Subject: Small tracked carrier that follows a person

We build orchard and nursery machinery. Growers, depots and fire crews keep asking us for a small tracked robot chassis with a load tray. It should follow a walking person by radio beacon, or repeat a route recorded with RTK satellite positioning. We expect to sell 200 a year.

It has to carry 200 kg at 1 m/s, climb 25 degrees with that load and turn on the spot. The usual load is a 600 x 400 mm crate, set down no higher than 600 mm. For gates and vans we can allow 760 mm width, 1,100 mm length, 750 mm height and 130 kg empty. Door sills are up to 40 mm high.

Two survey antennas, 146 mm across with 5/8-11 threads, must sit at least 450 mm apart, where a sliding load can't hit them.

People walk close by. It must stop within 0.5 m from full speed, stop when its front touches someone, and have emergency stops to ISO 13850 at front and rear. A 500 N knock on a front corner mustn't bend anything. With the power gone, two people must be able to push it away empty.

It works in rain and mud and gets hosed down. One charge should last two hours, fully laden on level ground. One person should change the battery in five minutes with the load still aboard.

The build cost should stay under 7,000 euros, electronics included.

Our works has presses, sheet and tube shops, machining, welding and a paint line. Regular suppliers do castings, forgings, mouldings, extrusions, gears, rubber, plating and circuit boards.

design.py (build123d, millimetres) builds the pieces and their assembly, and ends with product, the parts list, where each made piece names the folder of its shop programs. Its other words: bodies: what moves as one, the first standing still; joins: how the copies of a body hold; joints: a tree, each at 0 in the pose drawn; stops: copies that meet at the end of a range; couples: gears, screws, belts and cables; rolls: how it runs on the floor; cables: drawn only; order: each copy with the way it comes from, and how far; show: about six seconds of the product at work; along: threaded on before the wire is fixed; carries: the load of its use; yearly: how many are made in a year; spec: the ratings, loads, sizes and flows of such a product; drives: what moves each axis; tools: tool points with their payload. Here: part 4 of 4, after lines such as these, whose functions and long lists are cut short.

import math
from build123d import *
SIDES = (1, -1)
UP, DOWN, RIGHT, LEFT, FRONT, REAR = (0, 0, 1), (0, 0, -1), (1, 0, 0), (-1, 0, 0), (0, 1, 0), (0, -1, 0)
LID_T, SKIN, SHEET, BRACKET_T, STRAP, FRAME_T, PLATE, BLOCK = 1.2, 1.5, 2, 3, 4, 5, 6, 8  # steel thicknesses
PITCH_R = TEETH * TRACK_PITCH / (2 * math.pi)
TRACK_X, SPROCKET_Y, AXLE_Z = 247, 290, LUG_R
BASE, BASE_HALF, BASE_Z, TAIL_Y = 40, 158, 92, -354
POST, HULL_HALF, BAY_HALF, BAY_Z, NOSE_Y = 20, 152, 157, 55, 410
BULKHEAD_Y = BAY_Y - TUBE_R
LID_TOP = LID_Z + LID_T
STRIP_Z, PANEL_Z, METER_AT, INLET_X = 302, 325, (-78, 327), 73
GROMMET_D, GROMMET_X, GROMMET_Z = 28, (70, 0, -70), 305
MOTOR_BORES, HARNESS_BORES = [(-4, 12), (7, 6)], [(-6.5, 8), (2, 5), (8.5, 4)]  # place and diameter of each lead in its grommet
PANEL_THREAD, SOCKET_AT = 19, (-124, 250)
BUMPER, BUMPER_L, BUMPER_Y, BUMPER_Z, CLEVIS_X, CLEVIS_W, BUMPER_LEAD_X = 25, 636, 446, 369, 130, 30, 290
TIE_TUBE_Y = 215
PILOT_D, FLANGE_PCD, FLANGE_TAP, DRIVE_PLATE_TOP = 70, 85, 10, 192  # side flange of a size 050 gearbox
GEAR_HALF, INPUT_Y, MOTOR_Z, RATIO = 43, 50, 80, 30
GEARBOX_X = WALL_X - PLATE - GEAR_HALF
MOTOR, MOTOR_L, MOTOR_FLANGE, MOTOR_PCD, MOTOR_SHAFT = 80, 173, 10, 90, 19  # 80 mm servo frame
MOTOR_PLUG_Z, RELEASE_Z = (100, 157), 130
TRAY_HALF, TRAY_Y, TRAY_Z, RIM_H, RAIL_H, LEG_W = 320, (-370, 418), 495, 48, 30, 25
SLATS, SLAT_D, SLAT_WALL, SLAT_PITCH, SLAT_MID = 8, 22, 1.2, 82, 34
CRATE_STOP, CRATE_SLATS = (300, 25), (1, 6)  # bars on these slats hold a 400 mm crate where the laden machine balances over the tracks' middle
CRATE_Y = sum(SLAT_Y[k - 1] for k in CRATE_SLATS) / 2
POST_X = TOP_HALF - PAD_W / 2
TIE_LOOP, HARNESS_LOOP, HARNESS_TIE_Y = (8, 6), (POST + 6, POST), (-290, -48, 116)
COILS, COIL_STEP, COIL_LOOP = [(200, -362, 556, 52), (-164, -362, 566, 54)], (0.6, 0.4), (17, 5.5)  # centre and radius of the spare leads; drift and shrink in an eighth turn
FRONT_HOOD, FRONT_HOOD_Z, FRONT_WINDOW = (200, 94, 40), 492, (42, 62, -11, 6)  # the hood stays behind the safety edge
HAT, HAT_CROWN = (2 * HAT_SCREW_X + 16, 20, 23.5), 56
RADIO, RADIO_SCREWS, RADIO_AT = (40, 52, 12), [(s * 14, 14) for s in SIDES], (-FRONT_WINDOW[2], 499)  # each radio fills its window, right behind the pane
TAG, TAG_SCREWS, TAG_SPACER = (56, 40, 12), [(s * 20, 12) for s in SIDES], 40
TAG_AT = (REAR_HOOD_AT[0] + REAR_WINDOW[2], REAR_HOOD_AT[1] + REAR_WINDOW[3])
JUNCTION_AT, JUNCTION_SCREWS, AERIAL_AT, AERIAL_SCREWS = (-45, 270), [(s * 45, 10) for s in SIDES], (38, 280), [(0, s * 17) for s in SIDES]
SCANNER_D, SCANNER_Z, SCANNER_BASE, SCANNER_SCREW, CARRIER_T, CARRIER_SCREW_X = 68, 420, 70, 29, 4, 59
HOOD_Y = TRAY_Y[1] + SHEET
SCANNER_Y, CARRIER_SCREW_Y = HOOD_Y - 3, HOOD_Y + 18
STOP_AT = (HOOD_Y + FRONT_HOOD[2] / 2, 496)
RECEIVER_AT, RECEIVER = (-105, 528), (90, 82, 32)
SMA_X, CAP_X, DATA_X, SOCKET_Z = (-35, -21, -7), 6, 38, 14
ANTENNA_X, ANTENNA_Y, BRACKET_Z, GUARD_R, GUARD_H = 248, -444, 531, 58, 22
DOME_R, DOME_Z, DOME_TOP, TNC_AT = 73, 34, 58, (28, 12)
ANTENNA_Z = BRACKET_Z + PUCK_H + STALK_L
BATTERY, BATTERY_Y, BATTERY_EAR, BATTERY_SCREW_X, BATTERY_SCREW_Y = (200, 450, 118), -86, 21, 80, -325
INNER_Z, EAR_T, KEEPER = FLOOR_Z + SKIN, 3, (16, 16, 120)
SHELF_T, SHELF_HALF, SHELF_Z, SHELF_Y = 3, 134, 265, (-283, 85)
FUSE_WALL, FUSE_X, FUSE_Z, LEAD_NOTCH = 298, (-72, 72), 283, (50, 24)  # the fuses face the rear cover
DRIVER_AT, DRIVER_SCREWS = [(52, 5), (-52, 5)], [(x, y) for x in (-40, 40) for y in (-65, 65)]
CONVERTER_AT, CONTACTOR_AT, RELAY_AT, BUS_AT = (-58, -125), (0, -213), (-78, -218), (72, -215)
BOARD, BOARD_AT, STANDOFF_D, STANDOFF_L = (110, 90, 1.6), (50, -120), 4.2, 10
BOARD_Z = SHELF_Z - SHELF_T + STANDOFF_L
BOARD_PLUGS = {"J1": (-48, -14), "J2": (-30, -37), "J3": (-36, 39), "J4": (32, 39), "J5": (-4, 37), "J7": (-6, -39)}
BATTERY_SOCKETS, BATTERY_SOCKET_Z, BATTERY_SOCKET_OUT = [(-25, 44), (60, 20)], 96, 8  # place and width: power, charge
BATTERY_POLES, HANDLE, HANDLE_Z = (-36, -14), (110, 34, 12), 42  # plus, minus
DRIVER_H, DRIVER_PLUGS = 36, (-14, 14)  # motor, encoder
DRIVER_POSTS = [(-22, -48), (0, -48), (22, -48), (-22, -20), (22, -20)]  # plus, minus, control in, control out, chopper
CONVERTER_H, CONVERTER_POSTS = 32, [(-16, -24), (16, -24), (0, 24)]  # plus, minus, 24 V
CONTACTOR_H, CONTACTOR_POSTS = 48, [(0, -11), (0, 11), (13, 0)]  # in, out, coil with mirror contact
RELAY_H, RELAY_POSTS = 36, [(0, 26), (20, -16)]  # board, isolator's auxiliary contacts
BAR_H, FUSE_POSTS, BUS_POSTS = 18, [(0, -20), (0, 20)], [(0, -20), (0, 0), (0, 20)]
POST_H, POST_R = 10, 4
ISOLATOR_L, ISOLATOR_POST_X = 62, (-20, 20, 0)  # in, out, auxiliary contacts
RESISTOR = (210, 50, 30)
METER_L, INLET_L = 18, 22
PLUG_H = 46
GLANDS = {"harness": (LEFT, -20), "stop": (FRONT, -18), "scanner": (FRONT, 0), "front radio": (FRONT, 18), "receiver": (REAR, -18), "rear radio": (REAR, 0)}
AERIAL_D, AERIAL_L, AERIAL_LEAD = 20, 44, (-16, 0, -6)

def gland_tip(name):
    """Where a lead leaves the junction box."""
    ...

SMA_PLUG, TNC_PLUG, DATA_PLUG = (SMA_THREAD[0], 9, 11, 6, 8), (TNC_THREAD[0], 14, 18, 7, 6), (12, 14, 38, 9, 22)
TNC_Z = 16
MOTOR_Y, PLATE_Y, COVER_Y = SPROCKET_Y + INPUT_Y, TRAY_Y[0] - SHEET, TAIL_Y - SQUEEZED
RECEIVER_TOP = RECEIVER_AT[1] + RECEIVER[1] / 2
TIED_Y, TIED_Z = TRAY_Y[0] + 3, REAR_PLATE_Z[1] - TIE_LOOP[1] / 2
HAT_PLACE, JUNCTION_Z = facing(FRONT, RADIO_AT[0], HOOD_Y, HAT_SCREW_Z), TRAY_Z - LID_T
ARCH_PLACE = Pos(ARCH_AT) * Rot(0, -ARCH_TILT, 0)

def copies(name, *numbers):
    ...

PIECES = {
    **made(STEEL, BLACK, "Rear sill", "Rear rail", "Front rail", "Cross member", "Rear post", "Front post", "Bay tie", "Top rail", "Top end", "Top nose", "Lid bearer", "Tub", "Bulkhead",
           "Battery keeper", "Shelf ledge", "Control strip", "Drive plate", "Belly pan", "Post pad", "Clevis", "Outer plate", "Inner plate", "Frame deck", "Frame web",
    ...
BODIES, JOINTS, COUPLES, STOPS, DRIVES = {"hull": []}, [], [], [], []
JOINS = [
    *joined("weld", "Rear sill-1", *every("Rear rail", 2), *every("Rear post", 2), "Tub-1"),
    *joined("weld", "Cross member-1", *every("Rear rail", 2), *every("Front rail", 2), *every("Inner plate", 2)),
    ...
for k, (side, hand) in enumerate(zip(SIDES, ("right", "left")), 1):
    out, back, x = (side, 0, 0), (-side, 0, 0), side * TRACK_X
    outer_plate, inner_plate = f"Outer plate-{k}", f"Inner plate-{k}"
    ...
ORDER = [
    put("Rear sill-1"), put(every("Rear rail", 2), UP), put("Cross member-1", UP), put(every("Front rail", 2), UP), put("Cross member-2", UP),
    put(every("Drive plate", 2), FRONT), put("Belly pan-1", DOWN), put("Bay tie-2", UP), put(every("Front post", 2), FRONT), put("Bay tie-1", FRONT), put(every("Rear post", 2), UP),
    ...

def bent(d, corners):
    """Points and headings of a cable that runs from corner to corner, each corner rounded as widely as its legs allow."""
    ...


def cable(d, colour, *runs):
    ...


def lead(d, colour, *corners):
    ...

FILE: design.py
def arch(d, colour, start, end, top):
    """A lead from one upright terminal to another."""
    return lead(d, colour, start, (*start[:2], top), (*end[:2], top), end)


def coil(x, y, z, r, way):
    """Three turns of spare lead behind the rear rim, from the outer side over the top."""
    return [(Vector(x + way * (r - COIL_STEP[1] * k) * math.cos(a), y + COIL_STEP[0] * k, z + (r - COIL_STEP[1] * k) * math.sin(a)), Vector(-way * math.sin(a), 0, math.cos(a)))
            for k in range(1, 25) for a in [math.radians(45 * k)]]


def heading(at, way):
    return [(Vector(at), Vector(way))]


def in_bundle(y, way):
    """Through the tie over the receiver, so far beside its middle, toward the right (1) or the left."""
    return heading((ARCH_PLACE * Pos(0, y, 0)).position, Plane(ARCH_PLACE).x_dir * way)


def terminals(at, posts, height):
    return [(at[0] + x, at[1] + y, height + POST_H) for x, y in posts]


PLUS, MINUS, CHARGE = ((x, BATTERY_Y - BATTERY[1] / 2 - BATTERY_SOCKET_OUT, INNER_Z + BATTERY_SOCKET_Z) for x in (*BATTERY_POLES, BATTERY_SOCKETS[1][0]))
FUSE, AUX_FUSE = ([(x + math.copysign(1, x) * along, SHELF_Y[0] - BAR_H - POST_H + 3, FUSE_Z) for _, along in FUSE_POSTS] for x in FUSE_X)
BUS, CONTACTOR, CONVERTER, RELAY = (terminals(at, posts, SHELF_Z + high) for at, posts, high in (
    (BUS_AT, BUS_POSTS, BAR_H), (CONTACTOR_AT, CONTACTOR_POSTS, CONTACTOR_H), (CONVERTER_AT, CONVERTER_POSTS, CONVERTER_H), (RELAY_AT, RELAY_POSTS, RELAY_H)))
DRIVERS = [terminals(at, DRIVER_POSTS, SHELF_Z + DRIVER_H) for at in DRIVER_AT]
SWITCH = [(x, TAIL_Y + SHEET + ISOLATOR_L + POST_H, PANEL_Z) for x in ISOLATOR_POST_X]
GLAND = {name: tuple(Vector(*JUNCTION_AT, JUNCTION_Z) + gland_tip(name)) for name in GLANDS}

AERIAL = tuple(Vector(*AERIAL_AT, JUNCTION_Z) + AERIAL_LEAD)
PLUG = {name: (BOARD_AT[0] + x, BOARD_AT[1] + y, BOARD_Z + BOARD[2]) for name, (x, y) in BOARD_PLUGS.items()}
HARNESS = (*SOCKET_AT, LID_TOP + PLUG_H)
SMA = [(RECEIVER_AT[0] + x, PLATE_Y - SOCKET_Z, RECEIVER_TOP + SMA_PLUG[2] + SMA_PLUG[4]) for x in SMA_X]
DATA = (RECEIVER_AT[0] + DATA_X, PLATE_Y - SOCKET_Z, RECEIVER_TOP + DATA_PLUG[2] + DATA_PLUG[4])
TNC = [(s * ANTENNA_X + TNC_AT[0], ANTENNA_Y + TNC_AT[1], ANTENNA_Z + TNC_Z - TNC_PLUG[2] - TNC_PLUG[4]) for s in SIDES]


def through_bulkhead(x):
    return [(Vector(x, BULKHEAD_Y + y, GROMMET_Z), Vector(FRONT)) for y in (-8, 6)]


def motor_leads(side):
    """Phases with brake, and encoder with Hall sensors: from the driver through the bulkhead to the motor."""
    y0, z0, y1 = DRIVER_AT[0][1] + 69, SHELF_Z + DRIVER_H / 2, MOTOR_Y - MOTOR / 2 - 14
    return [cable(d, colour, [(Vector(side * (DRIVER_AT[0][0] + plug), y0, z0), Vector(FRONT))], through_bulkhead(side * (GROMMET_X[0] + beside)),
                  [(Vector(side * GEARBOX_X, y1, AXLE_Z + MOTOR_Z + z), Vector(FRONT))])
            for (beside, d), colour, plug, z in zip(MOTOR_BORES, ("orange", "green"), DRIVER_PLUGS, MOTOR_PLUG_Z)]


def bay_lead(bore, start, top, *corners):
    """From a socket on the shelf over the drivers, through its bore in the middle grommet, and on."""
    x, d = bore
    return cable(d, "black", bent(d, [start, (*start[:2], top), (x, start[1] + 52, top), (x, 110, GROMMET_Z), (x, BULKHEAD_Y - 8, GROMMET_Z)]),
                 bent(d, [(x, BULKHEAD_Y + 6, GROMMET_Z), (x, TIE_TUBE_Y, GROMMET_Z), *corners]))


def tray_lead(d, name, *corners):
    """Straight out of its gland on the junction box, and on."""
    return bent(d, [GLAND[name], Vector(GLAND[name]) + Vector(GLANDS[name][0]) * 5 * d, *corners])


def along_bearer(d, z):
    """The corners between which a lead lies in the ties on the left tray bearer."""
    return [(POST / 2 - POST_X + d / 2, y, z) for y in (HARNESS_TIE_Y[-1] + 60, HARNESS_TIE_Y[0] - 35)]


# Rails: 48 V: battery, 80 A fuse, isolator, contactor, both drivers (23 A each, limited to 32 A for a minute); return through the bus bar; 10 and 6 mm2.
#        The right driver's chopper holds the drivers' common link under 60 V with the brake resistor, when the battery is full or cut off.
#        24 V, 5 A: converter, fed from behind the isolator through the 5 A fuse, to the board's J1; the board makes 5 V and 3.3 V, 0.3 A.
#        Safe 24 V, 1.3 A: through the safety relay's delayed contacts to the contactor's coil (J7), and by J4 to both drivers' torque enable and brake supply.
# Each motor and its brake: own driver, orange lead (3 x 4 + 2 x 0.5 mm2). Each encoder: own driver, green lead. Both drivers: CAN from J4.
# Stop: the relay (J2) tests two channels of its own, each through a contact of the stop button (J5) and one of the isolator. Its instant contacts start
#        the drivers' 0.8 s ramp (J4); after 1 s the delayed ones take away torque, brake supply and contactor, whatever the link's voltage.
#        It starts again only on the operator's command, by a pulse that has to pass the contactor's mirror contact (J7).
# Safety edge: J3, watched by a window comparator that opens the drivers' forward limit (J4) and leaves reverse free. The scanner slows the robot to
#        0.15 m/s before a contact; it then stops in 7 mm, and the strip stands 19 ahead of the hood. Without power the brakes are released by hand.
# Tray: one 12-core lead from J5 through the lid plug to the junction box: 24 V, a second CAN for both beacon radios, RS-232 for scanner and receiver,
#        and four cores for the stop button. Antennas and link aerial: coaxial leads to the receiver.
# Meter: two cores from the converter's input. Charging socket: two cores to the battery's fused charge port.
CABLES = [
    cable(7, "red", heading(PLUS, UP), heading(FUSE[0], UP)),
    lead(7, "red", FUSE[1], (*FUSE[1][:2], 318), (-56, SWITCH[0][1] - 2, PANEL_Z), (SWITCH[0][0], SWITCH[0][1] - 2, PANEL_Z)), lead(7, "red", SWITCH[1], CONTACTOR[0]),
    lead(7, "black", MINUS, (*MINUS[:2], 288), (MINUS[0], -262, 290), BUS[0]),
    *(arch(5.5, "red", CONTACTOR[1], posts[0], top) for posts, top in zip(DRIVERS, (366, 374))),
    *(arch(5.5, "black", stud, posts[1], top) for stud, posts, top in zip(BUS[:0:-1], DRIVERS, (352, 359))),
    lead(3, "red", SWITCH[1], (AUX_FUSE[0][0], -284, PANEL_Z), (*AUX_FUSE[0][:2], 314), AUX_FUSE[0]),
    lead(3, "red", AUX_FUSE[1], (*AUX_FUSE[1][:2], 342), (-30, -250, 342), (*CONVERTER[0][:2], 342), CONVERTER[0]),
    arch(3, "black", BUS[0], CONVERTER[1], 339), arch(4, "yellow", CONVERTER[2], PLUG["J1"], 326),
    arch(6, "grey", PLUG["J2"], RELAY[0], 332), arch(4, "blue", PLUG["J7"], CONTACTOR[2], 342),
    lead(4, "blue", SWITCH[2], (SWITCH[2][0], -258, PANEL_Z), (*RELAY[1][:2], 332), RELAY[1]),
    arch(5, "grey", PLUG["J4"], DRIVERS[0][2], 334), arch(5, "grey", DRIVERS[0][3], DRIVERS[1][2], 330),
    *(one for side in SIDES for one in motor_leads(side)),
    *(lead(2, colour, (x, COVER_Y + METER_L, METER_AT[1]), (x, -322, METER_AT[1]), (x - 18, -270, top), (*post[:2], top), post)
      for colour, x, top, post in zip(("red", "black"), (METER_AT[0] - 4, METER_AT[0] + 4), (350, 355), CONVERTER)),
    lead(4, "grey", (INLET_X, COVER_Y + INLET_L, PANEL_Z), (INLET_X, CHARGE[1], PANEL_Z), (INLET_X, CHARGE[1], 280), (*CHARGE[:2], 250), CHARGE),
    bay_lead(HARNESS_BORES[0], PLUG["J5"], 344, (*SOCKET_AT, 335), (*SOCKET_AT, LID_TOP - 12)),
    bay_lead(HARNESS_BORES[1], DRIVERS[0][4], 332, (HARNESS_BORES[1][0], TIE_TUBE_Y, DRIVE_PLATE_TOP + RESISTOR[2] + POST_H)),
    bay_lead(HARNESS_BORES[2], PLUG["J3"], 320, (40, 218, 338), (140, 225, 338), (164, 320, 314), (164, 424, 318), (164, 424, 376), (BUMPER_LEAD_X - 45, 418, 376), (BUMPER_LEAD_X, 408, BUMPER_Z),
             (BUMPER_LEAD_X, BUMPER_Y + BUMPER / 2, BUMPER_Z)),
    lead(8, "black", HARNESS, (*SOCKET_AT, GLAND["harness"][2]), GLAND["harness"]),
    cable(5, "black", heading(GLAND["scanner"], FRONT), heading((0, SCANNER_Y - SCANNER_D / 2, 460), FRONT)),
    cable(3, "black", heading(GLAND["front radio"], FRONT), heading((RADIO_AT[0], HOOD_Y + HAT[2], 484), FRONT)),
    cable(5, "black", tray_lead(5, "stop", (-42, 390, 482), (-42, STOP_AT[0], STOP_AT[1] - 2), (32 - FRONT_HOOD[0] / 2, *STOP_AT))),
    cable(6, "black", tray_lead(6, "receiver", *along_bearer(6, 479), (-88, -345, 469), (-100, -392, 468), (-182, -392, 470), (-180, -392, 545), (-158, -389, 600)),
          in_bundle(-4, 1), heading((-94, -374, 651), (1, -0.5, 0)), heading(DATA, DOWN)),
    cable(4, "black", tray_lead(4, "rear radio", (-70, 186, 485), *along_bearer(4, 485), (TAG_AT[0], -335, 472), (TAG_AT[0], PLATE_Y - 14, 472), (TAG_AT[0], PLATE_Y - TAG_SPACER - TAG[2] / 2, 483),
                                (TAG_AT[0], PLATE_Y - TAG_SPACER - TAG[2] / 2, TAG_AT[1] - TAG[1] / 2))),
    cable(3, "black", bent(3, [SMA[2], (*SMA[2][:2], 602), (-127, -362, 622), (-127, -360, 632)])[:-1], in_bundle(5.5, 1), heading((-92, -358, 647), RIGHT),
          bent(3, [(-58, -357, 628), (-34, -357, 580), (-34, -335, 530), (-34, -335, 490), *along_bearer(3, 490)[::-1], (AERIAL[0] - 11, 190, 490), (AERIAL[0] - 11, *AERIAL[1:]), AERIAL])),
    cable(5, "black", bent(5, [TNC[1], (*TNC[1][:2], 566), (-217, -366, 552), (-214, -362, 580)]), coil(*COILS[1], -1),
          bent(5, [(-208, -347, 574), (-205, -346, 613), (*SMA[0][:2], 610), SMA[0]])),
    cable(5, "black", bent(5, [TNC[0], (*TNC[0][:2], 566), (268, -366, 550), (252, -362, 572)]), coil(*COILS[0], 1),
          bent(5, [(240, -346, 572), (232, -346, 604), (205, -352, 604), (180, TIED_Y, TIED_Z), (-56, TIED_Y, TIED_Z), (-66, -364, 622)]),
          heading((-94, -363, 651), LEFT), in_bundle(1.5, -1), heading(SMA[1], DOWN)),
]

TURN = round(math.degrees(500 / PITCH_R))  # of a sprocket, for 500 mm of travel

product = {
    "name": "Tracked follow-me carrier with RTK",
    "yearly": 200,
    "pieces": PIECES,
    "bodies": BODIES,
    "joins": JOINS,
    "joints": JOINTS,
    "stops": STOPS,
    "couples": COUPLES,
    "drives": DRIVES,
    "tools": [{"on": "Slat-4", "at": [0, CRATE_Y, TRAY_Z + SLAT_D], "payload_kg": 200}],
    "carries": [{"on": copies("Slat", *range(CRATE_SLATS[0] + 1, CRATE_SLATS[1])), "newtons": 1962}],
    "rolls": {"along": FRONT, "wheels": []},
    "cables": CABLES,
    "order": ORDER,
    "show": [
        {"move": {"roll": 500, "right sprocket": TURN, "left sprocket": TURN}, "seconds": 2},
        {"move": {"right sprocket": TURN + 120, "left sprocket": TURN - 120}, "seconds": 1},
        {"move": {"right sprocket": TURN, "left sprocket": TURN}, "seconds": 1},
        {"move": {"roll": 0, "right sprocket": 0, "left sprocket": 0}, "seconds": 2},
    ],
    "spec": {
        "grams": 100000,
        "size": [690, 997, 670],
        "volts": 48,
        "watts": 2000,
        "loads": [
            *({"joint": f"{hand} sprocket", "newton_metres": 130} for hand in ("right", "left")),
            {"on": "Bumper tube-1", "newtons": 500, "way": REAR, "at": [BUMPER_L / 2 - 10, BUMPER_Y, BUMPER_Z]},  # a knock at its end
            {"on": "Idler axle-1", "newtons": 1570, "way": UP},  # half the laden weight, at the foot of a slope
            {"on": "Sprocket-1", "newtons": 3300, "way": REAR},  # both runs of the track at peak torque
        ],
    },
}
